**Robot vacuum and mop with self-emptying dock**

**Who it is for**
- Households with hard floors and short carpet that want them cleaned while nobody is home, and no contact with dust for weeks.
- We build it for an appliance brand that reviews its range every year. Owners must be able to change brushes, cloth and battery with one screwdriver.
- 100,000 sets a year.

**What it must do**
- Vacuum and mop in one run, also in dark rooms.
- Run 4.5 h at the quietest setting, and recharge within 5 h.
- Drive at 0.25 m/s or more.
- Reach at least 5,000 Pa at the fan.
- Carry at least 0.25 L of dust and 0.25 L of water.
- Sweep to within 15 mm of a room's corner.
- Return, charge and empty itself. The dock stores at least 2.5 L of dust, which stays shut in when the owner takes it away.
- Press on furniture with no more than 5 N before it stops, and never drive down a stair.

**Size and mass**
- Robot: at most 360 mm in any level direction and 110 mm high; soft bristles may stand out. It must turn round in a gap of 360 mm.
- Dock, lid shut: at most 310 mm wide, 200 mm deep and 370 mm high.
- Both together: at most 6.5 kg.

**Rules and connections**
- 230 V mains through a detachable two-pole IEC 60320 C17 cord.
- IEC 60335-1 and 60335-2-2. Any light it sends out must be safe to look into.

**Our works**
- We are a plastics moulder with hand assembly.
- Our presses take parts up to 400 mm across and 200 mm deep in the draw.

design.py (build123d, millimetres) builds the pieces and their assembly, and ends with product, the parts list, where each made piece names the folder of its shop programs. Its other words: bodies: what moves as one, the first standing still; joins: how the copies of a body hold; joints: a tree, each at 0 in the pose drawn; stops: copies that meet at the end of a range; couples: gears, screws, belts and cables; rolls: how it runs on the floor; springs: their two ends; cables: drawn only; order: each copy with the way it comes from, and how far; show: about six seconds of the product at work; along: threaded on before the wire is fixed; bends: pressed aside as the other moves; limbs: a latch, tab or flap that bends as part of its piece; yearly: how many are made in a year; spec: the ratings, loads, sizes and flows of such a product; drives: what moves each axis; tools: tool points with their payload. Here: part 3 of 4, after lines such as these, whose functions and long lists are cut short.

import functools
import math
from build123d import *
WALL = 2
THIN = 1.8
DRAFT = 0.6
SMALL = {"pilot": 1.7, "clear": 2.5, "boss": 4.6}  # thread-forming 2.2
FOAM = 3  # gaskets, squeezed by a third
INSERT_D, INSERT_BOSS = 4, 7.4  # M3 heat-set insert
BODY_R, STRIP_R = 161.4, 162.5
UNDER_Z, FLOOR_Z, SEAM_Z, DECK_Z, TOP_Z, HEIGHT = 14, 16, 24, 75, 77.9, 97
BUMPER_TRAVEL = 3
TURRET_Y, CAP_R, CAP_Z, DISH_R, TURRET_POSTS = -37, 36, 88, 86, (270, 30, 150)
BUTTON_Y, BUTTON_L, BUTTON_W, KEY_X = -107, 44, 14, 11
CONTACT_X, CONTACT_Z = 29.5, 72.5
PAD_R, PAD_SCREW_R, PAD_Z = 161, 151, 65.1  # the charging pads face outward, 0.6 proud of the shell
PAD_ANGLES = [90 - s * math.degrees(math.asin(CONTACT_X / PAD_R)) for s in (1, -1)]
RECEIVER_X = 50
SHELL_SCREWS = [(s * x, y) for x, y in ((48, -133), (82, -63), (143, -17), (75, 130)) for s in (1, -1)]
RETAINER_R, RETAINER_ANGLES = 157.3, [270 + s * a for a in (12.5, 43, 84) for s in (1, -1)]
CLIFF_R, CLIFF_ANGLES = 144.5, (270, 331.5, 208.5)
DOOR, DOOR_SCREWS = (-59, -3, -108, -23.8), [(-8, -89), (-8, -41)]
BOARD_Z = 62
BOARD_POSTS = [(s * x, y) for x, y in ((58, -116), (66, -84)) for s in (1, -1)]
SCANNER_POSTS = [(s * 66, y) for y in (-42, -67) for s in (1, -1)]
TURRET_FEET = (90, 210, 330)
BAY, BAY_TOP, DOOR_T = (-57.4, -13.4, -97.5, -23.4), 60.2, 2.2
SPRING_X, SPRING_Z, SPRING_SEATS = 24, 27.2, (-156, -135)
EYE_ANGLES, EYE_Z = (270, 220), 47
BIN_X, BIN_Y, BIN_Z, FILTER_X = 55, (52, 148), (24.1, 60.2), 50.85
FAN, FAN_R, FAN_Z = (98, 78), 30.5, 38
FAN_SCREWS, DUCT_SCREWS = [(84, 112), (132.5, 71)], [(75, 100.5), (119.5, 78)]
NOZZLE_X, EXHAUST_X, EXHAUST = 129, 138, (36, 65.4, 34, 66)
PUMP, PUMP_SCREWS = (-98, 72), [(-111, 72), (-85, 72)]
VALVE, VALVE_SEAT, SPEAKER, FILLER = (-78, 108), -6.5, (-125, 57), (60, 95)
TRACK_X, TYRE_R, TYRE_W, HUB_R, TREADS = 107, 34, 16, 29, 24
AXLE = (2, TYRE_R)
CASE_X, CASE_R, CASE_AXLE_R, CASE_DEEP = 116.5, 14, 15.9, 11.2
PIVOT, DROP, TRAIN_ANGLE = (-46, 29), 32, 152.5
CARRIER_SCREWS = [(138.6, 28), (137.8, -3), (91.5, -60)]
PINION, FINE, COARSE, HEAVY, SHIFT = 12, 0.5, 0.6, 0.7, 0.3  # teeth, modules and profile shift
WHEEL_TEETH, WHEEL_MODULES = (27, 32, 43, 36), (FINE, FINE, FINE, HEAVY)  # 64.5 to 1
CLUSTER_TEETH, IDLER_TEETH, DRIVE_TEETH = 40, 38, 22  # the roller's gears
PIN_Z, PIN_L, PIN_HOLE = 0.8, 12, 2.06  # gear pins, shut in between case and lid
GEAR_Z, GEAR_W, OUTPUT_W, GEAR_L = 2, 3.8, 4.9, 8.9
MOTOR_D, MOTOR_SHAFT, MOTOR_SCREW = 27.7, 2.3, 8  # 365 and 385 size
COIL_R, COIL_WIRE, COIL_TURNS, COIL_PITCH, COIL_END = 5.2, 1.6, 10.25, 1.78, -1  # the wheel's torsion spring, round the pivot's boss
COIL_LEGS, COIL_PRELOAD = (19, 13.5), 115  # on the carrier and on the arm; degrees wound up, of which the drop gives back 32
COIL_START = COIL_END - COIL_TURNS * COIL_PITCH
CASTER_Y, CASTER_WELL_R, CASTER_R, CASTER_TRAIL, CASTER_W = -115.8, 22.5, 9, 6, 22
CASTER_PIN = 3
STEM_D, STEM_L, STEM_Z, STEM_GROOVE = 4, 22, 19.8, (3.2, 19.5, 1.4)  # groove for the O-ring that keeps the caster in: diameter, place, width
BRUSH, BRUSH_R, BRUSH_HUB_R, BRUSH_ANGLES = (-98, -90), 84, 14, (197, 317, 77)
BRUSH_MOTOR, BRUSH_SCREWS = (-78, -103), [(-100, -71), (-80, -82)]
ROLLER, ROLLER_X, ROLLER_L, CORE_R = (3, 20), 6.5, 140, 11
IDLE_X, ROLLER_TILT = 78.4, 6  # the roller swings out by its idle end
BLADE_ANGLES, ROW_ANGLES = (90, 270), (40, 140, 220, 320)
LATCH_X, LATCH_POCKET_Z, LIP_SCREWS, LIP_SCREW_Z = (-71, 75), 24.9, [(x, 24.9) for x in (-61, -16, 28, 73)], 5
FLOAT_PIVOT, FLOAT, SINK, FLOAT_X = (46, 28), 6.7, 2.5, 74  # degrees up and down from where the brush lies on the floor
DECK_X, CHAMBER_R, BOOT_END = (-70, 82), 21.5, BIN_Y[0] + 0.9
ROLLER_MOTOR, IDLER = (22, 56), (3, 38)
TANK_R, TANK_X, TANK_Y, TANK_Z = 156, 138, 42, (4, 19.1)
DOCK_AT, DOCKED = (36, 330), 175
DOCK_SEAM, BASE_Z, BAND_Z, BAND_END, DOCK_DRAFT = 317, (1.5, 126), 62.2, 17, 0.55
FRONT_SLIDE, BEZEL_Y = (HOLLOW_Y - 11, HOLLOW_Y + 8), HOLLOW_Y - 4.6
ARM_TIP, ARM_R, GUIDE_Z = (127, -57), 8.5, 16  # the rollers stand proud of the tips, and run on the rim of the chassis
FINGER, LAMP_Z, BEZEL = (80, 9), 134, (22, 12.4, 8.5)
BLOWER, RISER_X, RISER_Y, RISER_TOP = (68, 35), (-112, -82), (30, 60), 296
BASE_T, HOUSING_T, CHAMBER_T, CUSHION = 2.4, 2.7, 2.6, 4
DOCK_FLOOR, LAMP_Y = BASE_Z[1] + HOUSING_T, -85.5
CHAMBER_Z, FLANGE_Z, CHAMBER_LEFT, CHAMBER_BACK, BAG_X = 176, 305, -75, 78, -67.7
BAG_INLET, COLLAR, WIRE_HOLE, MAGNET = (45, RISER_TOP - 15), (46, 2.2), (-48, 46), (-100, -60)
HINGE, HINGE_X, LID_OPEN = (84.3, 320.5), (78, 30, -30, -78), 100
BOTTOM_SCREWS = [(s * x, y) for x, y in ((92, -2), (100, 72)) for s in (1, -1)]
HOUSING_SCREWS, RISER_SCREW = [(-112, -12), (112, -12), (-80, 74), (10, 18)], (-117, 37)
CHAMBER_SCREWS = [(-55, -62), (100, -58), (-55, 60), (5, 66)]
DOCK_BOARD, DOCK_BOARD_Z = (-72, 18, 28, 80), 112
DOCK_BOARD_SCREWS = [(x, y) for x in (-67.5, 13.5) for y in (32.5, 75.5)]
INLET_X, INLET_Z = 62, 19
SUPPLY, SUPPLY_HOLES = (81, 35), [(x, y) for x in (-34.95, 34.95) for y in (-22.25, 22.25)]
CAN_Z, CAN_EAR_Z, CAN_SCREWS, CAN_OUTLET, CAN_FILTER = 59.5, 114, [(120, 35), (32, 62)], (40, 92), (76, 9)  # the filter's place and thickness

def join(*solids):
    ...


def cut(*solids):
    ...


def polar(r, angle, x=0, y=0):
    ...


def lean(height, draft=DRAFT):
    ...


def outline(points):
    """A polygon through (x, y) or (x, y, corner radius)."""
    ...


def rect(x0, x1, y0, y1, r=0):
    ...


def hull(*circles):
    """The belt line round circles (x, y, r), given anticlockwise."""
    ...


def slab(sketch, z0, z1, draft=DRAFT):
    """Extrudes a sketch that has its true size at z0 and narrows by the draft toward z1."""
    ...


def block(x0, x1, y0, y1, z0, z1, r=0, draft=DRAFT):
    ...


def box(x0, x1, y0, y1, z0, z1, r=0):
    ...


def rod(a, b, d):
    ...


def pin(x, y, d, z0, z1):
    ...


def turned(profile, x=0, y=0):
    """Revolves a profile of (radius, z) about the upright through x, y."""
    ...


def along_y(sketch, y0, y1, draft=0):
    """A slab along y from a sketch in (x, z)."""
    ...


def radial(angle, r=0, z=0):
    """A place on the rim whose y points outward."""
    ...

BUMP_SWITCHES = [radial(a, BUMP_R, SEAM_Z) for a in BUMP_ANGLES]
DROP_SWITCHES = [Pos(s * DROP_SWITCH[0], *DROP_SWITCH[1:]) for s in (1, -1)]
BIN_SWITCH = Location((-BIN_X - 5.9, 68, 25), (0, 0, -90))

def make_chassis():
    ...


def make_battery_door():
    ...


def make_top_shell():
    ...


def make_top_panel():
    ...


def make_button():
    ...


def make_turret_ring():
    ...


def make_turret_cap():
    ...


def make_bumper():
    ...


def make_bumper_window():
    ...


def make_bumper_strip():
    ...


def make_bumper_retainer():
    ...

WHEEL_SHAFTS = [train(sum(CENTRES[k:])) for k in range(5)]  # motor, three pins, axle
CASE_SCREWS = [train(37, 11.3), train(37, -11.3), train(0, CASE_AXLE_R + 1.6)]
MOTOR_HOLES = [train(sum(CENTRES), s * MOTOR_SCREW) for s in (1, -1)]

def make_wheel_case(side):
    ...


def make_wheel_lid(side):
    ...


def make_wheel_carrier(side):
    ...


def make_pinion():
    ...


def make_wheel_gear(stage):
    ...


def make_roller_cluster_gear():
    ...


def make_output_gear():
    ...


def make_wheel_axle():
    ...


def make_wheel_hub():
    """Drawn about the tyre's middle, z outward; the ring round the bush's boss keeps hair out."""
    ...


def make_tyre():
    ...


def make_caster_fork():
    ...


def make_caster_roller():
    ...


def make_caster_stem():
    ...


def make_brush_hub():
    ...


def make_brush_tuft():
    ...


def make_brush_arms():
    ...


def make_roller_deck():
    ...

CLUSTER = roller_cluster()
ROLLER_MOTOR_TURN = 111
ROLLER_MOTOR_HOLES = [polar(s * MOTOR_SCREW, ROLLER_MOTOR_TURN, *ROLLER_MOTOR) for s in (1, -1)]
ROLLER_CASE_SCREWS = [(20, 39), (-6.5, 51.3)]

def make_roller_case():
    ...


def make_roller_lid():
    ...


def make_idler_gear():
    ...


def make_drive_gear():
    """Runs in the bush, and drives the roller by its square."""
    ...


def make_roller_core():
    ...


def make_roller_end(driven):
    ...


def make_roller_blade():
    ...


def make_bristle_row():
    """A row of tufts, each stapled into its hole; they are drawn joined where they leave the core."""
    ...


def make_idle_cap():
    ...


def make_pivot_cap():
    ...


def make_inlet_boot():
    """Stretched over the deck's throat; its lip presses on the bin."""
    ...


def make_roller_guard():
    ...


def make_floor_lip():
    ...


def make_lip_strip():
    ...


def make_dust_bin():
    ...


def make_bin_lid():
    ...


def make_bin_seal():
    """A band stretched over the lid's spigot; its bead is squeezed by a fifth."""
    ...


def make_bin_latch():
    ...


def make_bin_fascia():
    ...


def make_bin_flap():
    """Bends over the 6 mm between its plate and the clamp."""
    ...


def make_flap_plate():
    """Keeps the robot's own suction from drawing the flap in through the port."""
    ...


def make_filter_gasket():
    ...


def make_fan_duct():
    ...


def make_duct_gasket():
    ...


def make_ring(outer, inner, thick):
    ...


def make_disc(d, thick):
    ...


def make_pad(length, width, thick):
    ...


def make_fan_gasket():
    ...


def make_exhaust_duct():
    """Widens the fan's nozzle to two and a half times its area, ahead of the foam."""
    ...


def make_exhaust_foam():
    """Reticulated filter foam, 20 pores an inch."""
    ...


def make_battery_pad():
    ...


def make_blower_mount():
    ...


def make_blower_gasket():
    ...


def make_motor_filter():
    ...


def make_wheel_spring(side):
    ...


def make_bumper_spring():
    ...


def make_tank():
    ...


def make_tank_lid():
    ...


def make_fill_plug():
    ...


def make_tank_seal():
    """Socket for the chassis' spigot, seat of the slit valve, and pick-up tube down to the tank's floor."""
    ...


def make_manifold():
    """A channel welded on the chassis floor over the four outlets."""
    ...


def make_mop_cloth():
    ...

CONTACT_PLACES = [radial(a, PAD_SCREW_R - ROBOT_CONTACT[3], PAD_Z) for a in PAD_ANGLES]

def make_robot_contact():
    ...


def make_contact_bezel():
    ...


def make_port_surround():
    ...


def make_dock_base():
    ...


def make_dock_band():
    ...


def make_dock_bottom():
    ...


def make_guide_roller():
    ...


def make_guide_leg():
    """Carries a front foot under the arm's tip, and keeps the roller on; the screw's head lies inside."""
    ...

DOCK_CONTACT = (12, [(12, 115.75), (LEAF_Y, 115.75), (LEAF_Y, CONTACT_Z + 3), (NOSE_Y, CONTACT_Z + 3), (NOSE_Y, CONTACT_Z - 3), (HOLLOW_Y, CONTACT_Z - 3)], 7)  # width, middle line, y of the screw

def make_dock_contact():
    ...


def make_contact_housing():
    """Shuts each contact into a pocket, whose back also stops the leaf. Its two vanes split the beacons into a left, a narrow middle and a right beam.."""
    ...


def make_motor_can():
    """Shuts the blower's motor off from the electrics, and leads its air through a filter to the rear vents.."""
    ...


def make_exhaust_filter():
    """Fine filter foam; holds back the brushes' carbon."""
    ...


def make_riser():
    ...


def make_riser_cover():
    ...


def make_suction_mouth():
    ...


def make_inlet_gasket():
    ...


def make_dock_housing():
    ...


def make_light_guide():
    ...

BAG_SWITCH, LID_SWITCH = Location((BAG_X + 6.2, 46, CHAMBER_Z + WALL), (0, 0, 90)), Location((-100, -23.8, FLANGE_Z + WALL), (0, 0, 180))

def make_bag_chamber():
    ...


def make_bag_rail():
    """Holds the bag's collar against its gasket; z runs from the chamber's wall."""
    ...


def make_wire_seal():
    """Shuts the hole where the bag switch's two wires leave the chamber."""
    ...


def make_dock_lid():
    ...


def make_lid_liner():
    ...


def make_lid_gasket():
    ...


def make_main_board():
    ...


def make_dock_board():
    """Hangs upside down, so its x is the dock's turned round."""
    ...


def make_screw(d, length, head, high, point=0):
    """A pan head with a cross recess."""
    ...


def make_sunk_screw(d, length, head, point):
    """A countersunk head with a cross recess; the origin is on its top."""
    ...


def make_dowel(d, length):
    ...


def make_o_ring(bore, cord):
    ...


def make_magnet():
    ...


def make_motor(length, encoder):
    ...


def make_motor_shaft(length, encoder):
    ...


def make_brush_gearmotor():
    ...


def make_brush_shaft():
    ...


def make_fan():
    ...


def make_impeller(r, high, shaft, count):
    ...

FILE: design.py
def make_scanner_base():
    feet = [polar(42.5, a, 0, TURRET_Y) for a in TURRET_FEET]
    with BuildPart() as base:
        join(box(-71, 71, -72, -36, BOARD_Z, BOARD_Z + WALL, r=5), pin(0, TURRET_Y, 68, BOARD_Z, 72), slab(hull((*feet[0], 4), (0, TURRET_Y, 20)), BOARD_Z, BOARD_Z + WALL, 0), *[pin(x, y, 6, BOARD_Z, 68) for x, y in feet])
        join(slab(hull((50, -46, 7), (0, TURRET_Y, 14)), BOARD_Z, 67, 0), pin(48, -47, 24.4, 49.7, BOARD_Z))  # belt cover and motor
        cut(pin(0, TURRET_Y, 20.1, 64, 73), *[pin(x, y, 2.5, 63.5, 69) for x, y in feet], *[pin(x, y, 3.4, 60, 65) for x, y in SCANNER_POSTS])
    return base.part


def make_scanner_head():
    with BuildPart() as head:
        join(pin(0, 0, 61, 72.4, 93), pin(0, 0, 20, 64.1, 73))
        cut(rod((-11, -35, 82.5), (-9, -26, 82.5), 9), rod((13, -35, 82.5), (13, -24, 82.5), 5.5))  # receiver and emitter
    return head.part


BATTERY_AT, BATTERY_L = Pos((BAY[0] + BAY[1]) / 2, (BAY[2] + BAY[3]) / 2, UNDER_Z + DOOR_T), 73


def make_battery():
    """Two by two cells in a sleeve; the protection board lies in the valley between two of them."""
    with BuildPart() as pack:
        join(along_y(rect(-21.3, 21.3, 0, 42.6, 10.6), -BATTERY_L / 2, BATTERY_L / 2))
        fillet([e for end in (0, -1) for e in pack.edges().group_by(Axis.Y)[end]], 2.5)
    return pack.part


def lever_root():
    """The lever's bent end, staked into the switch."""
    return box(-5.8, -5.5, 0.5, 5.3, 1.3, 4.5)


def make_switch():
    """13 x 6 lever microswitch, lying on its side."""
    with BuildPart() as switch:
        join(box(-6.4, 6.4, -1.5, 5, 0, 5.8), *[box(x - 0.25, x + 0.25, -5, -1, 2.3, 3.5) for x in (-5.08, 0, 5.08)], box(-6, -5.2, 4.5, 5.3, 1.3, 4.5))
        cut(*[pin(x, 0, 2, 0, 6) for x in (-3.25, 3.25)], lever_root())
    return switch.part


def make_switch_lever(rise, tip=5.2):
    """When free, the short lever's tip rises 1.4 and the long one's 2.8; the switch changes over a third of the way in."""
    with BuildPart() as lever:
        join(slab(outline([(-6, 5.3), (-5.2, 5.3), (tip, 5.3 + rise), (tip, 5.6 + rise), (-5.2, 5.6), (-6, 5.6)]), 1.3, 4.5, 0), lever_root())
    return lever.part


def make_pressed_switch():
    """The same switch with its lever pressed in by 0.8, which leaves 0.6 of travel to spare."""
    with BuildPart() as switch:
        join(make_switch(), make_switch_lever(0.6))
    return switch.part


def make_cliff_sensor():
    with BuildPart() as sensor:
        join(block(-12.7, 12.7, -3.5, 3.5, 30, 15.8, r=2), box(-14.2, 14.2, -3.3, 3.3, 30, 31, r=3), box(-5, 5, -2, 2, 30, 34))
        cut(box(-10.6, 10.6, -1.9, 1.9, 15, 16.3, r=1))
    return sensor.part


def make_eye():
    with BuildPart() as eye:
        join(box(-7, 7, -4, 3, 0, 9), *[rod((x, 2, 4.5), (x, 4.5, 4.5), 4) for x in (-3.3, 3.3)])
    return eye.part


def make_receiver():
    with BuildPart() as receiver:
        join(pin(0, 0, 5, 0, 5), box(-2.5, 2.5, -3, 3, -3, 0))
    return receiver.part


def make_pump():
    with BuildPart() as pump:
        join(along_y(rect(-8.5, 8.5, 23.2, 40, 3), 62, 82), rod((0, 45, 32), (0, 62, 32), 15.5), box(-16, 16, 68.5, 75.5, 29, 31, r=3), *[rod((x, 80, 35), (x, 89, 35), 3.2) for x in (-4, 4)])
        cut(*[pin(x - PUMP[0], y, SMALL["clear"], 20, 40) for x, y in PUMP_SCREWS])
    return pump.part


def make_valve():
    with BuildPart() as valve:
        join(turned([(1, 17), (2.1, 17), (2.5, 17.8), (2.55, 20.9), (4, 20.9), (4, 23), (5, 23), (5, 31), (1.6, 32), (1.6, 38), (1, 38)]))
    return valve.part


def make_slit_valve():
    """Shut against the tank's own head of water; the pump's suction opens it."""
    with BuildPart() as valve:
        join(turned([(0, 0.9), (1.5, 0.9), (1.6, 0), (2.45, 0), (2.45, 1.5), (0, 1.5)]))
        cut(*[Rot(0, 0, a) * box(-1.3, 1.3, -0.04, 0.04, 0, 2) for a in (0, 90)])
    return valve.part


def make_speaker():
    with BuildPart() as speaker:
        join(turned([(0, -3.4), (6.75, -3.4), (6.75, -1.6), (11, -1.6), (11.8, 0), (14, 0), (14, 1.6), (12, 1.6), (5, 0.2), (0, 1)]))
    return speaker.part


def make_filter():
    with BuildPart() as cassette:
        join(block(40.55, FILTER_X + lean(31.1), 63.8, 128.2, 57, 25.9))
        cut(*[box(x, x + 9, y, y + 1.6, 30, 53) for k in range(14) for x, y in ((36 if k % 2 else 47, 68.5 + 4.1 * k),)])
    return cassette.part


def make_blower():
    with BuildPart() as blower:
        join(turned([(0, 62), (12, 62), (14, 68), (30, 72), (34, 80), (34, DOCK_FLOOR + CUSHION), (50, DOCK_FLOOR + CUSHION), (50, 164, 5), (40, 172), (0, 172)]))
        cut(turned([(0, 146), (48.5, 146), (48.5, 163), (39.5, 170.5), (17, 170.5), (17, 173), (0, 173)]), pin(0, 0, 8.08, 70, 147), pin(0, 0, 37, 92, 130), pin(0, 0, 24, 78, 93))
        cut(*[radial(a) * box(-8, 8, 24, 31, 100, 147) for a in (0, 90, 180, 270)], *[radial(a) * box(-8, 8, 24, 36, 100, 122) for a in (0, 90, 180, 270)])  # the air leaves past the windings
    return blower.part


def make_blower_rotor():
    with BuildPart() as rotor:
        join(Pos(0, 0, 162) * Rot(180, 0, 0) * make_impeller(45, 15, (8, 76), 9), pin(0, 0, 36, 94, 128), pin(0, 0, 22, 80, 94))  # fan, armature, commutator
    return rotor.part


def make_power_supply():
    """Open frame, 3 x 2 inch."""
    with BuildPart() as supply:
        join(box(-38.1, 38.1, -25.4, 25.4, 0, 1.6), box(-10, 12, -12, 12, 1, 23), pin(-21, 6, 16, 1, 25), box(-30, -17, -17, -6, 1, 16), *[pin(21, y, 10, 1, 18) for y in (-8, 6)], *[box(s * 31, s * 37, -6, 6, 1, 11) for s in (1, -1)])
        cut(*[pin(x, y, 3.2, 0, 2) for x, y in SUPPLY_HOLES])
    return supply.part


def make_mains_inlet():
    """IEC 60320 C18, with a groove for the wall."""
    mouth_ = outline([(-12.2, 10.9, 1), (12.2, 10.9, 1), (12.2, 22.5), (7.6, 27.1), (-7.6, 27.1), (-12.2, 22.5)])
    with BuildPart() as inlet:
        join(box(-13.6, 13.6, 70.5, 87.8, 9.1, 28.7), box(-15.3, 15.3, 87.8, 89.3, 6, 31), box(-15.3, 15.3, 83.3, 85, 9.1, 31))
        cut(along_y(mouth_, 72.3, 90))
        join(*[box(s * 6, s * 8, 66, 87, INLET_Z - 4, INLET_Z) for s in (1, -1)])
    return inlet.part


def make_led():
    with BuildPart() as led:
        join(turned([(0, 0), (1.9, 0), (1.9, 1), (1.5, 1), (1.5, 5.2, 1.4), (0, 5.2)]), *[box(x - 0.25, x + 0.25, -0.25, 0.25, -4, 0.5) for x in (-1.25, 1.25)])
    return led.part


def bag_mouth():
    return rod((-75, *BAG_INLET), (-60, *BAG_INLET), 24)


def make_bag():
    corners = lambda i: outline([(BAG_X + 3 + i, -72 + i, 6), (116 - i, -72 + i, 24), (116 - i, 68 - i, 24), (BAG_X + 3 + i, 68 - i, 6)])
    with BuildPart() as bag:
        join(slab(corners(0), 192, 304, 0))
        cut(slab(corners(0.8), 192.8, 303.2, 0), bag_mouth())
    return bag.part


def make_bag_collar():
    """The ramp at its foot works the bag's switch."""
    low, back, (y, z), half = CHAMBER_Z + WALL, BAG_X - COLLAR[1], BAG_INLET, COLLAR[0] / 2
    with BuildPart() as collar:
        join(along_y(outline([(back, low), (BAG_X - 1.2, low), (BAG_X, low + 1.3), (BAG_X, 303), (back, 303)]), y - half, y + half), box(BAG_X, BAG_X + 3, y - 15, y + 15, z - 15, z + 15))
        cut(bag_mouth())
    return collar.part


# Places

SIDES = (1, -1)
DOCK = Pos(*DOCK_AT)
DOWN = Rot(180, 0, 0)
WHEEL_MOTOR_L, ROLLER_MOTOR_L = 32.6, 37.8


def across(x, point, way=1, turn=0):
    """A place at x and (y, z) whose z runs along x."""
    return Plane((x, *point), x_dir=(0, *polar(1, turn)), z_dir=(way, 0, 0)).location


def in_case(side, point, out=0, turn=0, way=1, face=CASE_X):
    return across(side * (face + out), point, side * way, turn)


def meshed(shafts, pairs):
    """The turn of each shaft at which its teeth lie in the gaps of the one before."""
    turns = [0]
    for a, b, (drives, driven) in zip(shafts, shafts[1:], pairs):
        way = math.degrees(math.atan2(b[1] - a[1], b[0] - a[0]))
        turns.append(way + 180 - (180 - drives * (way - turns[-1])) / driven)
    return turns


WHEEL_PAIRS = [(PINION, z) for z in WHEEL_TEETH]
ROLLER_SHAFTS, ROLLER_PAIRS = [ROLLER_MOTOR, CLUSTER, IDLER, ROLLER], [(PINION, CLUSTER_TEETH), (PINION, IDLER_TEETH), (IDLER_TEETH, DRIVE_TEETH)]
WHEEL_TURNS, ROLLER_TURNS = meshed(WHEEL_SHAFTS, WHEEL_PAIRS), meshed(ROLLER_SHAFTS, ROLLER_PAIRS)


def in_deck(point, out=0, turn=0, way=1):
    return in_case(-1, point, out, turn, way, -DECK_X[0])


def on_roller(x, way=1, turn=0):
    return across(x, ROLLER, way, ROLLER_TURNS[3] + turn)


def gears(stage, roller_stage=None, way=1):
    out = GEAR_Z if way > 0 else GEAR_Z + GEAR_L
    places = [in_case(s, WHEEL_SHAFTS[stage], out, WHEEL_TURNS[stage], way) for s in SIDES]
    return places + [in_deck(ROLLER_SHAFTS[roller_stage], out, ROLLER_TURNS[roller_stage])] if roller_stage is not None else places


def at_height(points, z, turn=Rot(0, 0, 0)):
    return [Pos(x, y, z) * turn for x, y in points]


def placed(part, places, frame=Pos(0, 0, 0)):
    return [frame * place * part for place in places]


if __name__ == "__main__":
    screw, small_screw = make_screw(2.9, 9.5, 5.5, 2.4, 2.3), make_screw(2.2, 6.5, 4.2, 1.8, 1.8)
    motor_screw, m3_screw, insert = make_screw(2.5, 5, 5, 2.1), make_screw(3, 6, 5.6, 2.4), make_ring(INSERT_D, 3, 4)
    long_screw, long_small_screw = make_screw(2.9, 13, 5.5, 2.4, 2.3), make_screw(2.2, 9.5, 4.2, 1.8, 1.8)
    brush, caster = Location((*BRUSH, 0), (0, 0, BRUSH_ANGLES[0] - 90)), Pos(0, CASTER_Y)
    bag_wall = across(CHAMBER_LEFT + CHAMBER_T + lean(DOCK_SEAM - BAG_INLET[1], DOCK_DRAFT), BAG_INLET) * Rot(-DOCK_DRAFT, 0, 0)
    flap = Location((0, BIN_Y[1] + 1 - lean(BIN_Z[1] - 31), 31), (90 - DRAFT, 0, 0))
    assembly = Compound(children=[
        make_chassis(),  # Chassis-1
        *placed(insert, at_height(BOARD_POSTS + SCANNER_POSTS, BOARD_Z - 4) + [DOCK * p for p in at_height(CHAMBER_SCREWS, CHAMBER_Z - 4)]),  # Insert
        *placed(make_cliff_sensor(), [radial(a, CLIFF_R) for a in CLIFF_ANGLES]),  # Cliff sensor
        *placed(make_eye(), [radial(a, 148, EYE_Z) for a in EYE_ANGLES]),  # Wall sensor
        *placed(make_switch(), BUMP_SWITCHES),  # Bump switch
        *placed(make_switch_lever(2.8, 15.6), BUMP_SWITCHES),  # Bump switch lever
        *placed(make_switch(), DROP_SWITCHES),  # Drop switch
        *placed(make_switch_lever(1.4), DROP_SWITCHES),  # Drop switch lever
        *placed(make_pressed_switch(), [BIN_SWITCH, DOCK * BAG_SWITCH, DOCK * LID_SWITCH]),  # Detect switch
        make_manifold(),  # Water manifold-1
        Pos(*VALVE) * make_valve(),  # Check valve-1
        Pos(PUMP[0], 0) * make_pump(),  # Water pump-1
        *placed(small_screw, at_height(PUMP_SCREWS, 31)),  # Pump screw
        Pos(*SPEAKER, 28) * make_speaker(),  # Speaker-1

        caster * make_caster_fork(),  # Caster fork-1
        caster * across(0, (CASTER_TRAIL, CASTER_R)) * make_caster_roller(),  # Caster roller-1
        caster * across(-14, (CASTER_TRAIL, CASTER_R)) * make_dowel(CASTER_PIN, 28),  # Caster pin-1
        caster * Pos(0, 0, STEM_Z) * make_caster_stem(),  # Caster stem-1
        caster * Pos(0, 0, STEM_Z + STEM_GROOVE[1] + STEM_GROOVE[2] / 2) * make_o_ring(3, 0.8),  # Caster ring-1

        make_brush_gearmotor(),  # Brush gearmotor-1
        brush * make_brush_shaft(),  # Brush gearmotor shaft-1
        *placed(screw, at_height(BRUSH_SCREWS, 29)),  # Gearmotor screw
        brush * make_brush_hub(),  # Side brush hub-1
        brush * make_brush_arms(),  # Side brush arms-1
        *placed(make_brush_tuft(), [radial(90 + 120 * k) for k in range(3)], brush),  # Bristle tuft
        Pos(*BRUSH, 11.6) * DOWN * motor_screw,  # Brush screw-1

        across(CASE_X, (0, 0)) * make_wheel_case(1),  # Left gear case-1
        across(-CASE_X, (0, 0)) * make_wheel_case(-1),  # Right gear case-1
        across(CASE_X, (0, 0)) * make_wheel_lid(1),  # Left gear lid-1
        across(-CASE_X, (0, 0)) * make_wheel_lid(-1),  # Right gear lid-1
        make_wheel_carrier(1),  # Left wheel carrier-1
        make_wheel_carrier(-1),  # Right wheel carrier-1
        *placed(make_motor(WHEEL_MOTOR_L, True), [in_case(s, WHEEL_SHAFTS[0], 0, TRAIN_ANGLE - 90) for s in SIDES]),  # Wheel motor
        *placed(make_motor_shaft(WHEEL_MOTOR_L, True), [in_case(s, WHEEL_SHAFTS[0]) for s in SIDES]),  # Wheel motor shaft
        *placed(motor_screw, [in_case(s, p, THIN) for s in SIDES for p in MOTOR_HOLES] + [in_deck(p, THIN) for p in ROLLER_MOTOR_HOLES]),  # Motor screw
        *placed(make_dowel(2, PIN_L), [in_case(s, p, PIN_Z) for s in SIDES for p in WHEEL_SHAFTS[1:4]] + [in_deck(p, PIN_Z) for p in (CLUSTER, IDLER)]),  # Gear pin
        *placed(make_pinion(), gears(0, 0)),  # Motor pinion
        *placed(make_wheel_gear(0), gears(1)),  # First gear
        *placed(make_wheel_gear(1), gears(2, way=-1)),  # Second gear
        *placed(make_wheel_gear(2), gears(3)),  # Third gear
        *placed(make_output_gear(), gears(4)),  # Output gear
        *placed(long_small_screw, [in_case(s, p, CASE_DEEP + THIN) for s in SIDES for p in CASE_SCREWS] + [in_deck(p, CASE_DEEP + THIN) for p in ROLLER_CASE_SCREWS]),  # Case screw
        *placed(make_ring(10, 6, 10), [in_case(s, AXLE, -8.2) for s in SIDES]),  # Axle bush
        *placed(make_wheel_axle(), [in_case(s, AXLE, -7.4, face=TRACK_X) for s in SIDES]),  # Wheel axle
        *placed(make_wheel_hub(), [in_case(s, AXLE, face=TRACK_X) for s in SIDES]),  # Wheel hub
        *placed(make_tyre(), [in_case(s, AXLE, face=TRACK_X) for s in SIDES]),  # Tyre
        *placed(make_dowel(4, 40), [in_case(s, PIVOT, face=94) for s in SIDES]),  # Pivot pin
        across(CASE_X, PIVOT) * make_wheel_spring(1),  # Left wheel spring-1
        across(-CASE_X, PIVOT) * make_wheel_spring(-1),  # Right wheel spring-1
        *placed(screw, at_height([(s * x, y) for s in SIDES for x, y in CARRIER_SCREWS], SEAM_Z + WALL)),  # Carrier screw

        make_roller_deck(),  # Roller deck-1
        across(DECK_X[0], (0, 0)) * make_roller_case(),  # Roller gear case-1
        across(DECK_X[0], (0, 0)) * make_roller_lid(),  # Roller gear lid-1
        in_deck(ROLLER_MOTOR, 0, ROLLER_MOTOR_TURN) * make_motor(ROLLER_MOTOR_L, False),  # Roller motor-1
        in_deck(ROLLER_MOTOR) * make_motor_shaft(ROLLER_MOTOR_L, False),  # Roller motor shaft-1
        in_deck(ROLLER, -4.2) * make_ring(10, 6, 6),  # Roller bush-1
        in_deck(CLUSTER, GEAR_Z, ROLLER_TURNS[1]) * make_roller_cluster_gear(),  # Roller cluster gear-1
        in_deck(IDLER, GEAR_Z, ROLLER_TURNS[2]) * make_idler_gear(),  # Idler gear-1
        in_deck(ROLLER, GEAR_Z, ROLLER_TURNS[3]) * make_drive_gear(),  # Roller drive gear-1
        across(ROLLER_X, ROLLER, -1, BLADE_ANGLES[0]) * make_roller_core(),  # Roller core-1
        on_roller(ROLLER_X - ROLLER_L / 2 - 1.5) * make_roller_end(True),  # Roller drive end-1
        on_roller(ROLLER_X + ROLLER_L / 2 + 1.5, -1) * make_roller_end(False),  # Roller idle end-1
        *placed(make_roller_blade(), [across(ROLLER_X, ROLLER, -1, a) for a in BLADE_ANGLES]),  # Roller blade
        *placed(make_bristle_row(), [across(ROLLER_X, ROLLER, -1, a) for a in ROW_ANGLES]),  # Bristle row
        across(IDLE_X, ROLLER) * make_idle_cap(),  # Idle cap-1
        across(IDLE_X, ROLLER) * make_ring(8, 4, 4),  # Idle bush-1
        make_inlet_boot(),  # Inlet boot-1
        *placed(make_pivot_cap(), at_height([(s * FLOAT_X, 53) for s in SIDES], 30.2)),  # Pivot cap
        *placed(small_screw, at_height([(s * FLOAT_X, 53) for s in SIDES], 30.2 + THIN)),  # Pivot cap screw
        make_roller_guard(),  # Roller guard-1
        make_floor_lip(),  # Floor lip-1
        make_lip_strip(),  # Lip strip-1
        *placed(make_sunk_screw(2.2, 9.5, 3.8, 1.8), at_height(LIP_SCREWS, LIP_SCREW_Z, DOWN)),  # Lip screw

        make_fan_duct(),  # Fan duct-1
        across(BIN_X + 1.85 - FOAM, (0, 0)) * make_duct_gasket(),  # Duct gasket-1
        *placed(small_screw, at_height(DUCT_SCREWS, 30.8)),  # Duct screw
        Pos(*FAN, FAN_Z - 2) * make_fan_gasket(),  # Fan gasket-1
        make_fan(),  # Suction fan-1
        Pos(*FAN, FAN_Z + 3) * make_impeller(24, 12.5, (3, 8), 9),  # Fan impeller-1
        *placed(screw, at_height(FAN_SCREWS, FAN_Z + WALL)),  # Fan screw
        make_exhaust_duct(),  # Exhaust duct-1
        across(EXHAUST_X, (sum(EXHAUST[:2]) / 2, sum(EXHAUST[2:]) / 2)) * make_exhaust_foam(),  # Exhaust foam-1

        Pos(0, 0, BOARD_Z) * make_main_board(),  # Main board-1
        *placed(m3_screw, at_height(BOARD_POSTS, BOARD_Z + 1.6)),  # Board screw
        make_scanner_base(),  # Laser scanner base-1
        Pos(0, TURRET_Y) * make_scanner_head(),  # Laser scanner head-1
        *placed(m3_screw, at_height(SCANNER_POSTS, BOARD_Z + WALL)),  # Scanner screw
        Pos(0, TURRET_Y) * make_turret_ring(),  # Turret ring-1
        Pos(0, TURRET_Y) * make_turret_cap(),  # Turret cap-1
        *placed(motor_screw, at_height([polar(42.5, a, 0, TURRET_Y) for a in TURRET_FEET], 70)),  # Turret screw

        make_top_shell(),  # Top shell-1
        *placed(make_robot_contact(), CONTACT_PLACES),  # Robot contact
        *placed(small_screw, at_height([polar(PAD_SCREW_R, a) for a in PAD_ANGLES], PAD_Z, DOWN)),  # Contact screw
        *placed(make_receiver(), [Location((s * RECEIVER_X, 147.3, 68), (-90, 0, 0)) for s in SIDES]),  # Docking receiver
        *placed(long_screw, at_height(SHELL_SCREWS, BOARD_Z - WALL, DOWN)),  # Shell screw
        make_top_panel(),  # Top panel-1
        Pos(0, BUTTON_Y) * make_button(),  # Button-1

        make_bumper(),  # Bumper-1
        make_bumper_window(),  # Bumper window-1
        make_bumper_strip(),  # Bumper strip-1
        make_bumper_retainer(),  # Bumper retainer-1
        *placed(long_small_screw, at_height([polar(RETAINER_R, a) for a in RETAINER_ANGLES], 21.5, DOWN)),  # Retainer screw
        *placed(make_bumper_spring(), [Location((s * SPRING_X, SPRING_SEATS[0], SPRING_Z), (-90, 0, 0)) for s in SIDES]),  # Bumper spring

        BATTERY_AT * make_battery(),  # Battery-1
        Pos((BAY[0] + BAY[1]) / 2, -45, BAY_TOP - 2) * make_battery_pad(),  # Battery pad-1
        make_battery_door(),  # Battery door-1
        *placed(screw, at_height(DOOR_SCREWS, 16.6, DOWN)),  # Door screw

        make_dust_bin(),  # Dust bin-1
        make_bin_lid(),  # Bin lid-1
        make_bin_seal(),  # Bin seal-1
        make_bin_latch(),  # Bin latch-1
        make_bin_fascia(),  # Bin fascia-1
        flap * make_bin_flap(),  # Emptying flap-1
        flap * Pos(0, 0, -1) * make_flap_plate(),  # Flap plate-1
        make_filter(),  # Pleated filter-1
        across(FILTER_X, (0, 25.9)) * Rot(-DRAFT, 0, 0) * make_filter_gasket(),  # Filter gasket-1

        make_tank(),  # Water tank-1
        make_tank_lid(),  # Tank lid-1
        Pos(*FILLER, TANK_Z[1] - 0.3) * make_fill_plug(),  # Fill plug-1
        Pos(*VALVE, TANK_Z[1] + 1.7) * make_tank_seal(),  # Tank seal-1
        Pos(*VALVE, TANK_Z[1] + 1.7 + VALVE_SEAT) * make_slit_valve(),  # Slit valve-1
        *placed(make_pad(170, 20, 1), [Pos(0, 65, 3), Pos(0, 112, 3)]),  # Hook tape
        make_mop_cloth(),  # Mop cloth-1

        DOCK * make_dock_base(),  # Dock base-1
        DOCK * make_dock_band(),  # Dock band window-1
        *placed(make_contact_bezel(), [Location((s * CONTACT_X, BEZEL_Y, CONTACT_Z), (-90, 0, 0)) for s in SIDES], DOCK),  # Contact bezel
        DOCK * make_port_surround(),  # Port surround-1
        DOCK * make_dock_bottom(),  # Dock bottom-1
        *placed(screw, at_height(BOTTOM_SCREWS, 110, DOWN), DOCK),  # Bottom screw
        *placed(make_disc(12, 1.5), at_height([(s * x, y) for x, y in (ARM_TIP, (80, 74)) for s in SIDES], 0), DOCK),  # Dock foot
        *placed(make_guide_roller(), at_height([(s * ARM_TIP[0], ARM_TIP[1]) for s in SIDES], GUIDE_Z), DOCK),  # Guide roller
        *placed(make_guide_leg(), at_height([(s * ARM_TIP[0], ARM_TIP[1]) for s in SIDES], BASE_Z[0]), DOCK),  # Guide leg
        *placed(screw, at_height([(s * ARM_TIP[0], ARM_TIP[1]) for s in SIDES], GUIDE_Z - 0.2 - WALL, DOWN), DOCK),  # Guide screw
        *placed(make_dock_contact(), [Pos(s * CONTACT_X, 0) for s in SIDES], DOCK),  # Dock contact
        DOCK * make_contact_housing(),  # Contact housing-1
        *placed(long_small_screw, at_height([(s * CONTACT_X, DOCK_CONTACT[2]) for s in SIDES], 115.5 - THIN, DOWN), DOCK),  # Dock contact screw
        DOCK * make_motor_can(),  # Motor can-1
        DOCK * Location((sum(CAN_OUTLET) / 2, CAN_FILTER[0], (CAN_Z + THIN + BASE_Z[1] - 2.2) / 2), (-90, 0, 0)) * make_exhaust_filter(),  # Exhaust filter-1
        *placed(screw, at_height(CAN_SCREWS, CAN_EAR_Z - WALL, DOWN), DOCK),  # Can screw
        DOCK * Location((0, 0, DOCK_BOARD_Z), (0, 180, 0)) * make_dock_board(),  # Dock board-1
        *placed(screw, at_height(DOCK_BOARD_SCREWS, DOCK_BOARD_Z - 1.6, DOWN), DOCK),  # Dock board screw
        DOCK * Pos(*SUPPLY, 12) * make_power_supply(),  # Power supply-1
        *placed(screw, at_height(SUPPLY_HOLES, 13.6), DOCK * Pos(*SUPPLY)),  # Supply screw
        DOCK * Pos(INLET_X, 0) * make_mains_inlet(),  # Mains inlet-1
        DOCK * make_riser(),  # Riser-1
        DOCK * make_riser_cover(),  # Riser cover-1
        DOCK * Pos(*RISER_SCREW, 109.9) * DOWN * screw,  # Riser screw-1
        DOCK * make_suction_mouth(),  # Suction mouth-1
        DOCK * make_dock_housing(),  # Dock housing-1
        *placed(screw, at_height(HOUSING_SCREWS, DOCK_FLOOR), DOCK),  # Housing screw
        DOCK * Location((0, LAMP_Y, LAMP_Z), (-90, 0, 0)) * make_light_guide(),  # Light guide-1
        DOCK * Location((0, LAMP_Y + 7.5, LAMP_Z), (90, 0, 0)) * make_led(),  # Dock lamp-1
        DOCK * Pos(*BLOWER, DOCK_FLOOR) * make_blower_mount(),  # Blower mount-1
        DOCK * Pos(*BLOWER) * make_blower(),  # Dock blower-1
        DOCK * Pos(*BLOWER) * make_blower_rotor(),  # Blower rotor-1
        DOCK * Pos(*BLOWER, CHAMBER_Z - CUSHION) * make_blower_gasket(),  # Blower gasket-1
        DOCK * make_bag_chamber(),  # Bag chamber-1
        *placed(make_inlet_gasket(), [Pos(0, 0, -CHAMBER_T - lean(DOCK_SEAM - FLANGE_Z, DOCK_DRAFT) - FOAM), Pos(0, 0, 0)], DOCK * bag_wall),  # Inlet gasket

        *placed(make_bag_rail(), [radial(a, COLLAR[0] / 2 + 0.2) for a in (0, 180)], DOCK * bag_wall),  # Bag rail
        DOCK * Pos(*WIRE_HOLE, CHAMBER_Z + WALL) * make_wire_seal(),  # Wire seal-1
        *placed(make_magnet(), at_height([MAGNET], DOCK_SEAM - 3.1) + at_height([MAGNET], DOCK_SEAM), DOCK),  # Lid magnet
        *placed(m3_screw, at_height(CHAMBER_SCREWS, CHAMBER_Z + WALL), DOCK),  # Chamber screw
        DOCK * Pos(*BLOWER, CHAMBER_Z + WALL) * make_motor_filter(),  # Motor filter-1
        DOCK * make_bag(),  # Dust bag-1
        DOCK * make_bag_collar(),  # Bag collar-1
        DOCK * make_lid_liner(),  # Lid liner-1
        DOCK * Pos(0, 0, DOCK_SEAM - 1) * make_lid_gasket(),  # Lid gasket-1
        *placed(make_dowel(3, 16), [across(x - 8, HINGE) for x in HINGE_X], DOCK),  # Hinge pin
        DOCK * make_dock_lid(),  # Dock lid-1
    ])


# Product

def made(material, finish, *names, **words):
    return {n: {"folder": n.lower().replace(" ", "_"), "material": material, "finish": finish, **words} for n in names}


def bought(what, *names, **words):
    return {n: {"bought": what, **words} for n in names}


def locking_screw(d, pitch, length, *names):
    thread = {"male": True, "d": d, "pitch": pitch, "from": [0, 0, 0], "to": [0, 0, -length]}
    return bought(f"pan head screw ISO 7045 M{d} x {length} with nylon patch", *names, material="steel", finish="zinc steel", threads=[thread])


def copies(name, first, last=None):
    """Copies 1 to first, or first to last."""
    return [f"{name}-{k}" for k in (range(first, last + 1) if last else range(1, first + 1))]


def one(*names):
    return [f"{n}-1" for n in names]


def tapped(d, pitch, holes, z0, z1):
    return [{"male": False, "d": d, "pitch": pitch, "from": [x, y, z0], "to": [x, y, z1]} for x, y in holes]


def hinge(name, on, at, axis, **words):
    return {"name": name, "type": "hinge", "on": on, "moves": name, "at": list(at), "axis": list(axis), **words}


def put(names, way=(0, 0, 1), travel=90, **words):
    return {"put": names, "from": list(way), "travel": travel, **words}


def group(name, first, *steps):
    return {"group": name, "steps": [{"put": first}, *steps]}


def docked(x, y, z):
    return [x + DOCK_AT[0], y + DOCK_AT[1], z]


WHITE, GREY, BLACK, BLUE = "#f2f2f2 plastic", "#bdbec3 plastic", "#1c1c1e plastic", "#4f9fb3 plastic"
X, Y, Z, BELOW, FRONT, LEFT, RIGHT = (1, 0, 0), (0, 1, 0), (0, 0, 1), (0, 0, -1), (0, -1, 0), (1, 0, 0), (-1, 0, 0)
MOTOR_THREADS = tapped(2.5, 0.45, [(s * MOTOR_SCREW, 0) for s in SIDES], 0, -4)
WHEEL_MOTOR = "brushed DC motor 365, 12 V 6 W, 6000 rpm, with knurled shaft, suppressor and magnetic encoder"
ROLLER_MOTOR_NAME = "brushed DC motor 385, 14.4 V 16 W, 9000 rpm, with knurled shaft and suppressor"
GEARMOTOR = "brushed DC motor 12 V 2 W with flat 40:1 gearhead, 160 rpm, with suppressor"
SCANNER = "360 degree laser scanner, class 1, 5 V 2 W, with DC motor, belt and optical index encoder"
SUCTION_FAN = "brushless motor 14.4 V 45 W with centrifugal fan, 6000 Pa, driver and Hall encoder"
DOCK_BLOWER = "vacuum motor 230 V 800 W with ball bearings, suppressor and thermal cut-out"
LEVER_SWITCH = "lever microswitch 13 x 6, 30 V 2 A"

pieces = {
    **made("ABS", GREY, "Chassis", "Battery door", "Roller guard", "Lip strip"),
    **made("ABS", WHITE, "Top shell", "Top panel", "Button", "Bumper", "Bumper retainer", "Bin fascia", "Bin latch", "Dock lid", "Lid liner", "Contact bezel"),
    **made("PC-ABS", WHITE, "Turret ring", "Turret cap"),
    **made("PC", "#0b0b0d plastic", "Bumper window", "Dock band window"),
    **made("PC", "#8d8d92 plastic", "Light guide"),
    **made("PC-ABS", BLACK, "Left gear case", "Right gear case", "Left gear lid", "Right gear lid"),
    **made("ABS", BLACK, "Left wheel carrier", "Right wheel carrier", "Wheel hub", "Roller deck", "Roller gear case", "Roller gear lid", "Fan duct", "Exhaust duct", "Water manifold", "Idle cap", "Flap plate", "Port surround", "Guide leg"),
    **made("ABS", GREY, "Roller core"),
    **made("ABS", "clear", "Dust bin", "Bin lid"),
    **made("ABS", BLUE, "Water tank", "Tank lid"),
    **made("ABS V0", WHITE, "Dock base", "Dock housing"),
    **made("ABS V0", BLACK, "Dock bottom", "Contact housing"),
    **made("PC-ABS V0", BLACK, "Motor can"),
    **made("ABS V0", "#dcdcde plastic", "Bag chamber", "Bag rail"),
    **made("ABS V0", "#55565a plastic", "Riser", "Riser cover"),
    **made("acetal (POM)", WHITE, "Motor pinion", "Second gear", "Output gear", "Idler gear", "Side brush hub", "Pivot cap"),
    **made("PA6", "#e6dfc8 plastic", "First gear", "Third gear", "Roller cluster gear", "Roller drive gear"),
    **made("PA6", "#8c2f28 plastic", "Roller drive end", "Roller idle end"),
    **made("acetal (POM)", BLACK, "Caster roller", "Guide roller"),
    **made("PA6-GF30", BLACK, "Caster fork"),
    **made("TPE", "black rubber", "Tyre"),
    **made("rubber NR", "black rubber", "Side brush arms"),
    **made("rubber EPDM", "#a6a6b4 rubber", "Bumper strip"),
    **made("rubber NBR", "#2c3f8f rubber", "Roller blade"),
    **made("rubber EPDM", "black rubber", "Floor lip", "Suction mouth", "Emptying flap", "Blower mount"),
    **made("silicone", "#77787c rubber", "Inlet boot", "Fill plug", "Tank seal", "Bin seal", "Wire seal"),
    **made("foam", "#303032 foam", "Duct gasket", "Battery pad", "Filter gasket", "Fan gasket", "Inlet gasket", "Blower gasket", "Lid gasket"),  # closed cells
    **made("foam", "#303032 foam", "Exhaust foam", "Motor filter", "Exhaust filter"),  # open-cell polyurethane filter foam
    **made("fabric", "#e4e4e6 fabric", "Mop cloth"),
    **made("free-cutting steel 11SMnPb30", "nickel", "Wheel axle"),
    **made("cold-heading steel C10C", "zinc steel", "Caster stem"),
    **made("spring steel", "steel", "Left wheel spring", "Right wheel spring", "Bumper spring"),
    **made("phosphor bronze", "nickel", "Robot contact"),
    **made("phosphor bronze", "nickel", "Dock contact", flexible=True),
    **made("FR4", "green circuit board", "Main board", "Dock board"),
    **bought("TAPPING 2.9x9.5", "Gearmotor screw", "Carrier screw", "Fan screw", "Door screw", "Bottom screw", "Guide screw", "Dock board screw", "Supply screw", "Riser screw", "Housing screw", "Can screw"),
    **bought("TAPPING 2.9x13", "Shell screw"),
    **bought("TAPPING 2.2x6.5", "Pump screw", "Pivot cap screw", "Duct screw", "Contact screw"),
    **bought("TAPPING 2.2x9.5", "Case screw", "Dock contact screw", "Retainer screw"),
    **bought("countersunk tapping screw ISO 7050 2.2 x 9.5", "Lip screw", material="steel", finish="zinc steel", threads=[{"male": True, "d": 2.2, "pitch": -0.8, "from": [0, 0, -1.1], "to": [0, 0, -9.5]}]),
    **locking_screw(2.5, 0.45, 5, "Brush screw", "Motor screw", "Turret screw"),
    **locking_screw(3, 0.5, 6, "Board screw", "Scanner screw", "Chamber screw"),
    **bought("knurled heat-set insert M3 x 4", "Insert", material="brass", finish="brass", threads=tapped(3, 0.5, [(0, 0)], 4, 0)),
    **bought("ORING 3x0.8", "Caster ring"), **bought("MAGNET 10x3", "Lid magnet"),
    **bought("hardened dowel pin 2 m6 x 12, ISO 8734", "Gear pin", material="steel", finish="steel"),
    **bought("half-length grooved pin ISO 8745 3 x 28", "Caster pin", material="stainless steel 304", finish="stainless steel"),
    **bought("half-length grooved pin ISO 8745 3 x 16", "Hinge pin", material="steel", finish="zinc steel"),
    **bought("centre-grooved pin ISO 8742 4 x 40", "Pivot pin", material="steel", finish="steel"),
    **bought("sintered bronze bush 6 x 10 x 10, knurled outside", "Axle bush", material="sintered bronze", finish="bronze"),
    **bought("sintered bronze bush 6 x 10 x 6, knurled outside", "Roller bush", material="sintered bronze", finish="bronze"),
    **bought("sintered bronze bush 4 x 8 x 4, knurled outside", "Idle bush", material="sintered bronze", finish="bronze"),
    **bought(WHEEL_MOTOR, "Wheel motor", material="steel", finish="zinc steel", grams=66, threads=MOTOR_THREADS), **bought(WHEEL_MOTOR, "Wheel motor shaft", material="steel", finish="steel", grams=3),
    **bought(ROLLER_MOTOR_NAME, "Roller motor", material="steel", finish="zinc steel", grams=75, threads=MOTOR_THREADS), **bought(ROLLER_MOTOR_NAME, "Roller motor shaft", material="steel", finish="steel", grams=1.5),
    **bought(GEARMOTOR, "Brush gearmotor", finish="#c9c9c9 plastic", grams=52), **bought(GEARMOTOR, "Brush gearmotor shaft", material="steel", finish="steel", grams=3, threads=tapped(2.5, 0.45, [(0, 0)], 13.6, 18)),
    **bought(SCANNER, "Laser scanner base", finish=BLACK, grams=115, threads=tapped(2.5, 0.45, [polar(42.5, a, 0, TURRET_Y) for a in TURRET_FEET], 68, 63.5)), **bought(SCANNER, "Laser scanner head", finish="#0d1420 plastic", grams=55),
    **bought(SUCTION_FAN, "Suction fan", finish=BLACK, grams=140), **bought(SUCTION_FAN, "Fan impeller", finish=WHITE, grams=15),
    **bought(DOCK_BLOWER, "Dock blower", material="steel", finish="zinc steel", grams=720), **bought(DOCK_BLOWER, "Blower rotor", material="steel", finish="aluminium", grams=260),
    **bought("lithium-ion battery 14.4 V 5.2 Ah, four 21700 cells, with protection, thermistor and a lead with Micro-Fit plug", "Battery", finish="#2b7fd4 plastic", grams=320),
    **bought(LEVER_SWITCH, "Drop switch", "Detect switch", material="PBT", finish=BLACK, grams=0.6), **bought(LEVER_SWITCH, "Drop switch lever", material="stainless steel 301", finish="stainless steel", flexible=True, grams=0.1),
    **bought(f"long {LEVER_SWITCH}", "Bump switch", material="PBT", finish=BLACK, grams=0.6), **bought(f"long {LEVER_SWITCH}", "Bump switch lever", material="stainless steel 301", finish="stainless steel", flexible=True, grams=0.2),
    **bought("infrared cliff sensor module 3.3 V", "Cliff sensor", material="PC", finish="#cfd0d4 plastic", grams=4),
    **bought("infrared proximity sensor module 3.3 V", "Wall sensor", material="ABS", finish=BLACK, grams=2),
    **bought("infrared receiver 38 kHz, 3.3 V", "Docking receiver", finish=BLACK, grams=0.5),
    **bought("micro diaphragm water pump 5 V 2 W, with suppressor", "Water pump", finish=WHITE, grams=28),
    **bought("check valve with 5 mm spigot for 2 x 4 hose", "Check valve", material="ABS", finish=WHITE, grams=1.3),
    **bought("self-closing cross-slit valve 4.9 mm", "Slit valve", material="silicone", finish="#77787c rubber"),
    **bought("loudspeaker 28 x 5, 8 ohm, 0.5 W", "Speaker", material="steel", finish="black", grams=5.5),
    **bought("pleated filter cassette E11 with mesh", "Pleated filter", finish="white", grams=12),
    **bought("nylon bristle bundle", "Bristle tuft", material="PA6", finish=BLACK, flexible=True, grams=0.4),
    **bought("nylon bristle strip", "Bristle row", material="PA6", finish="#2a2a2a plastic", flexible=True, grams=2),
    **bought("self-adhesive hook tape 20 mm", "Hook tape", material="PA6", finish=WHITE, grams=1.5),
    **bought("self-adhesive rubber foot 12 x 1.5", "Dock foot", material="rubber", finish="black rubber"),
    **bought("open frame power supply 230 V to 20 V, 1.5 A, 30 W, class II, fused", "Power supply", finish="green circuit board", grams=68),
    **bought("mains inlet IEC 60320 C18, 250 V 10 A", "Mains inlet", material="PBT", finish=BLACK, grams=9),
    **bought("LED 3", "Dock lamp"),
    **bought("dust bag 2.8 L with self-closing collar", "Dust bag", material="fabric", finish="white fabric", grams=18), **bought("dust bag 2.8 L with self-closing collar", "Bag collar", material="PP", finish=GREY, grams=12),
}

bodies = {
    "chassis": one("Chassis"),
    "bumper": one("Bumper", "Bumper window", "Bumper strip", "Bumper retainer") + copies("Retainer screw", 6),
    "caster": one("Caster fork", "Caster pin", "Caster stem", "Caster ring"),
    "caster roller": one("Caster roller"),
    "side brush": one("Brush gearmotor shaft", "Side brush hub", "Side brush arms", "Brush screw") + copies("Bristle tuft", 3),
    "roller float": one("Roller deck", "Roller gear case", "Roller gear lid", "Roller motor", "Roller bush", "Idle cap", "Idle bush", "Inlet boot", "Roller guard", "Floor lip", "Lip strip")
                    + copies("Lip screw", 4) + copies("Motor screw", 5, 6) + copies("Case screw", 7, 8) + copies("Gear pin", 7, 8),
    "roller": one("Roller drive gear", "Roller core", "Roller drive end", "Roller idle end") + copies("Roller blade", 2) + copies("Bristle row", 4),
    "roller idler": ["Idler gear-1"], "roller cluster": ["Roller cluster gear-1"], "roller motor": ["Roller motor shaft-1", "Motor pinion-3"],
    "scanner": one("Laser scanner head"),
    "fan": one("Fan impeller"),
    "bin": one("Dust bin", "Bin lid", "Bin seal", "Bin latch", "Bin fascia", "Emptying flap", "Flap plate", "Pleated filter", "Filter gasket"),
    "dock": one("Dock base", "Dock band window", "Dock bottom", "Dock board", "Power supply", "Mains inlet", "Riser", "Riser cover", "Riser screw", "Suction mouth", "Dock housing", "Light guide", "Dock lamp",
                "Blower mount", "Dock blower", "Blower gasket", "Bag chamber", "Motor filter", "Port surround", "Wire seal", "Lid magnet", "Contact housing", "Motor can", "Exhaust filter")
            + [c for n in ("Bottom screw", "Dock foot", "Dock board screw", "Supply screw", "Housing screw", "Chamber screw", "Hinge pin") for c in copies(n, 4)]
            + [c for n in ("Guide leg", "Guide screw", "Dock contact", "Contact bezel", "Inlet gasket", "Bag rail", "Dock contact screw", "Can screw") for c in copies(n, 2)] + copies("Insert", 9, 12) + copies("Detect switch", 2, 3),
    "bag": one("Dust bag", "Bag collar"),
    "dock blower": one("Blower rotor"),
    "dock lid": one("Dock lid", "Lid liner", "Lid gasket") + ["Lid magnet-2"],
}

joints = [
    {"name": "bumper", "type": "slide", "on": "chassis", "moves": "bumper", "at": [0, -BODY_R, 30], "axis": Y, "range": [0, BUMPER_TRAVEL]},  # a knock from one side also shifts it across by PEG_PLAY, which trips only that side's switch
    hinge("caster", "chassis", (0, CASTER_Y, 30), Z),  # it also pulls out past its O-ring for cleaning
    hinge("caster roller", "caster", (0, CASTER_Y + CASTER_TRAIL, CASTER_R), X),
    hinge("side brush", "chassis", (*BRUSH, 20), Z),
    hinge("roller float", "chassis", (0, *FLOAT_PIVOT), RIGHT, range=[-SINK, FLOAT], holds_by="load", lifted=True),  # its weight lays the brush on the floor
    *[hinge(n, "roller float", (DECK_X[0], *p), X) for n, p in zip(("roller motor", "roller cluster", "roller idler", "roller"), ROLLER_SHAFTS)],
    hinge("scanner", "chassis", (0, TURRET_Y, 80), Z),
    hinge("fan", "chassis", (*FAN, 50), Z),
    {"name": "bin", "type": "slide", "on": "chassis", "moves": "bin", "at": [0, 100, 40], "axis": Y, "range": [0, 112], "comes_out": True, "after": {"bin latch": 2.5}, "holds_by": one("Bin latch", "Top shell")},
    # The dock stands free on the floor. The robot steers onto its middle and backs in to DOCKED; this slide is only their distance, and stops short
    {"name": "dock", "type": "slide", "on": "chassis", "moves": "dock", "at": docked(0, 0, 0), "axis": Y, "range": [-115, 500], "loose": True},
    hinge("dock blower", "dock", docked(*BLOWER, 150), Z),
    hinge("dock lid", "dock", docked(0, *HINGE), RIGHT, range=[0, LID_OPEN], holds_by="hand"),  # magnets keep it shut, and open it leans past centre on its stop
    {"name": "bag", "type": "slide", "on": "dock", "moves": "bag", "at": docked(BAG_X, 46, 190), "axis": Z, "range": [0, 150], "comes_out": True, "after": {"dock lid": LID_OPEN}, "holds_by": "hand"},
]

stops = [
    {"joint": "bumper", "at": 0, "between": one("Bumper retainer", "Chassis")}, {"joint": "bumper", "at": BUMPER_TRAVEL, "between": one("Bumper retainer", "Chassis")},
    {"joint": "roller float", "at": -SINK, "between": one("Roller deck", "Chassis")}, {"joint": "roller float", "at": FLOAT, "between": one("Roller guard", "Chassis")},
    {"joint": "dock lid", "at": 0, "between": one("Lid liner", "Bag chamber")}, {"joint": "dock lid", "at": LID_OPEN, "between": one("Dock lid", "Dock housing")},
]


def geared(shafts, wheels, pairs):
    """Each shaft follows the next one, from the motor down."""
    return [{"follows": a, "drive": b, "ratio": -driven / drives, "between": [p, q]} for a, b, p, q, (drives, driven) in zip(shafts, shafts[1:], wheels, wheels[1:], pairs)]


couples = geared(("roller motor", "roller cluster", "roller idler", "roller"), ("Motor pinion-3", "Roller cluster gear-1", "Idler gear-1", "Roller drive gear-1"), ROLLER_PAIRS)[::-1]

drives = [
    {"joint": "roller", "by": one("Roller motor", "Roller motor shaft"), "rated": 0.05, "peak": 0.2, "speed": 8400},
    {"joint": "side brush", "by": one("Brush gearmotor", "Brush gearmotor shaft"), "rated": 0.03, "peak": 0.12, "speed": 960},
    {"joint": "scanner", "by": one("Laser scanner base", "Laser scanner head"), "rated": 0.003, "peak": 0.01, "speed": 1800},
    {"joint": "fan", "by": one("Suction fan", "Fan impeller"), "rated": 0.015, "peak": 0.025, "speed": 120000},
    {"joint": "dock blower", "by": one("Dock blower", "Blower rotor"), "rated": 0.12, "peak": 0.3, "speed": 192000},
]

joins = [[a, b, how] for how, pairs in {
    "press": [*[(c, "Chassis-1") for c in copies("Insert", 8)], *[(c, "Dock housing-1") for c in copies("Insert", 9, 12)],  # melted in
              *[(c, "Bag chamber-1") for c in copies("Hinge pin", 4) + one("Motor filter", "Wire seal")], one("Roller bush", "Roller gear case"),
              *[(c, "Roller core-1") for c in copies("Bristle row", 4)],
              one("Caster pin", "Caster fork"), one("Caster stem", "Caster fork"), one("Caster ring", "Caster stem"), ("Motor pinion-3", "Roller motor shaft-1"),
              one("Idle bush", "Idle cap"), one("Inlet boot", "Roller deck"), one("Side brush arms", "Side brush hub"), one("Bin seal", "Bin lid"), one("Bin seal", "Dust bin"), one("Fill plug", "Tank lid"), one("Tank seal", "Tank lid"),
              one("Slit valve", "Tank seal"), one("Suction mouth", "Riser cover")],  # the rubber pieces are stretched or squeezed into their seats by hand
    "weld": [one("Water manifold", "Chassis"), one("Roller gear case", "Roller deck"), one("Turret cap", "Turret ring"), one("Button", "Top panel"), one("Bin latch", "Bin lid"), one("Bin fascia", "Dust bin"),
             one("Tank lid", "Water tank"), one("Riser cover", "Riser")],  # ultrasonic; the energy directors melt away and are left out
    "snap": [one("Top panel", "Top shell"), one("Roller guard", "Roller deck"), one("Tank lid", "Chassis")],  # guard and tank come off by hand
    "glue": [*[(c, "Chassis-1") for c in copies("Wall sensor", 2) + copies("Cliff sensor", 3) + copies("Bump switch", 2) + copies("Drop switch", 2) + one("Detect switch", "Speaker", "Battery pad", "Check valve")],
             one("Fan duct", "Chassis"),  # a bead of sealant
             *[(c, "Roller core-1") for c in copies("Roller blade", 2) + one("Roller drive end", "Roller idle end")],
             *[(c, "Water tank-1") for c in copies("Hook tape", 2)], *[(c, "Top shell-1") for c in copies("Docking receiver", 2)],
             *[(c, "Dock bottom-1") for c in copies("Dock foot", 3, 4)], *zip(copies("Dock foot", 2), copies("Guide leg", 2)), *[(c, "Dock base-1") for c in copies("Contact bezel", 2) + one("Dock band window", "Port surround")],
             *[(c, "Bag chamber-1") for c in copies("Detect switch", 2, 3) + copies("Inlet gasket", 2) + copies("Bag rail", 2) + one("Lid magnet")], *[(c, "Lid liner-1") for c in one("Lid gasket", "Dock lid") + ["Lid magnet-2"]],
             one("Bumper window", "Bumper"), one("Bumper strip", "Bumper"), one("Duct gasket", "Fan duct"), one("Fan gasket", "Fan duct"), one("Exhaust duct", "Suction fan"), one("Exhaust foam", "Exhaust duct"),
             one("Emptying flap", "Dust bin"), one("Flap plate", "Emptying flap"), one("Filter gasket", "Pleated filter"),
             one("Light guide", "Dock housing"), one("Dock lamp", "Light guide"), one("Blower gasket", "Dock blower"), one("Blower mount", "Dock housing")],
    "sew": [(c, "Mop cloth-1") for c in copies("Hook tape", 2)],  # the cloth hooks on and peels off
    "overmould": [("Side brush arms-1", c) for c in copies("Bristle tuft", 3)],
}.items() for a, b in pairs]

springs = [{"copy": f"Bumper spring-{k}", "from": ["bumper", [s * SPRING_X, SPRING_SEATS[0], SPRING_Z]], "to": ["chassis", [s * SPRING_X, SPRING_SEATS[1], SPRING_Z]]} for k, s in enumerate(SIDES, 1)]
wheel_steps = []

for k, (side, hand) in enumerate(zip(SIDES, ("left", "right")), 1):
    own = lambda *names: [f"{n}-{k}" for n in names]
    some = lambda name, count: copies(name, count * k - count + 1, count * k)
    case, lid, carrier, spring = one(*(f"{hand.title()} {n}" for n in ("gear case", "gear lid", "wheel carrier", "wheel spring")))
    arm, out, inward = f"{hand} suspension", (side, 0, 0), (-side, 0, 0)
    shafts = [f"{hand} {n}" for n in ("wheel motor", "first gear", "second gear", "third gear", "wheel")]
    wheels = own("Motor pinion", "First gear", "Second gear", "Third gear", "Output gear")
    bodies[arm] = [case, lid, *own("Wheel motor", "Axle bush", "Pivot pin"), *some("Motor screw", 2), *some("Gear pin", 3), *some("Case screw", 3)]
    bodies.update({n: [w] for n, w in zip(shafts, wheels)})
    bodies[shafts[0]] += own("Wheel motor shaft")
    bodies[shafts[4]] += own("Wheel axle", "Wheel hub", "Tyre")
    bodies[f"{hand} guide roller"] = own("Guide roller")
    joints += [hinge(arm, "chassis", (side * TRACK_X, *PIVOT), RIGHT, range=[0, DROP], holds_by="load", lifted=True), *[hinge(n, arm, (side * CASE_X, *p), X) for n, p in zip(shafts, WHEEL_SHAFTS)],
               hinge(f"{hand} guide roller", "dock", docked(side * ARM_TIP[0], ARM_TIP[1], GUIDE_Z + 4), Z)]
    stops += [{"joint": arm, "at": 0, "between": [case, carrier]}, {"joint": arm, "at": DROP, "between": [case, "Chassis-1"]}]
    couples += geared(shafts, wheels, WHEEL_PAIRS)[::-1]
    drives.insert(k - 1, {"joint": shafts[4], "by": own("Wheel motor", "Wheel motor shaft"), "rated": 0.15, "peak": 0.6, "speed": 510})
    springs.append({"copy": spring, "from": [arm, [side * (CASE_X + COIL_END), PIVOT[0] + COIL_R, PIVOT[1] + COIL_LEGS[1]]], "to": ["chassis", [side * (CASE_X + COIL_START), PIVOT[0] - COIL_LEGS[0], PIVOT[1] - COIL_R]]})
    joins += [[*own("Motor pinion", "Wheel motor shaft"), "press"], [*own("Output gear", "Wheel axle"), "press"], [*own("Wheel hub", "Wheel axle"), "press"], [*own("Tyre", "Wheel hub"), "overmould"],
              *[[c, case, "press"] for c in own("Axle bush", "Pivot pin")]]
    wheel_steps += [
        group(f"{hand} tyred wheel", own("Wheel hub"), put(own("Tyre"), out, 20), put(own("Wheel axle"), inward, 35)),
        group(f"{hand} arm", [case], put(own("Axle bush"), inward, 35), put(own("Wheel motor", "Wheel motor shaft"), inward, 35), put(some("Motor screw", 2), out, 20), put(some("Gear pin", 3), out, 20),
              put([f"@{hand} tyred wheel"], inward, 45), *[put([wheels[n]], out, 20) for n in (0, 1, 3, 4, 2)], put([lid], out, 15), put(some("Case screw", 3), out, 15), put([spring], inward, 45)),
        group(f"{hand} wheel module", [carrier], put([f"@{hand} arm"], FRONT, 100), put(own("Pivot pin"), out, 45)),
        put([f"@{hand} wheel module"]), put(some("Carrier screw", 3)),
    ]

order = [
    {"put": one("Chassis")},
    put(copies("Insert", 8)), put(copies("Cliff sensor", 3)), *[put([f"{n} switch-{k}", f"{n} switch lever-{k}"]) for n in ("Bump", "Drop") for k in (1, 2)], put(one("Detect switch")),
    put(one("Water manifold", "Check valve", "Water pump", "Speaker")), put(copies("Pump screw", 2)),
    put(one("Brush gearmotor", "Brush gearmotor shaft")), put(copies("Gearmotor screw", 2)), put(copies("Wall sensor", 2)),
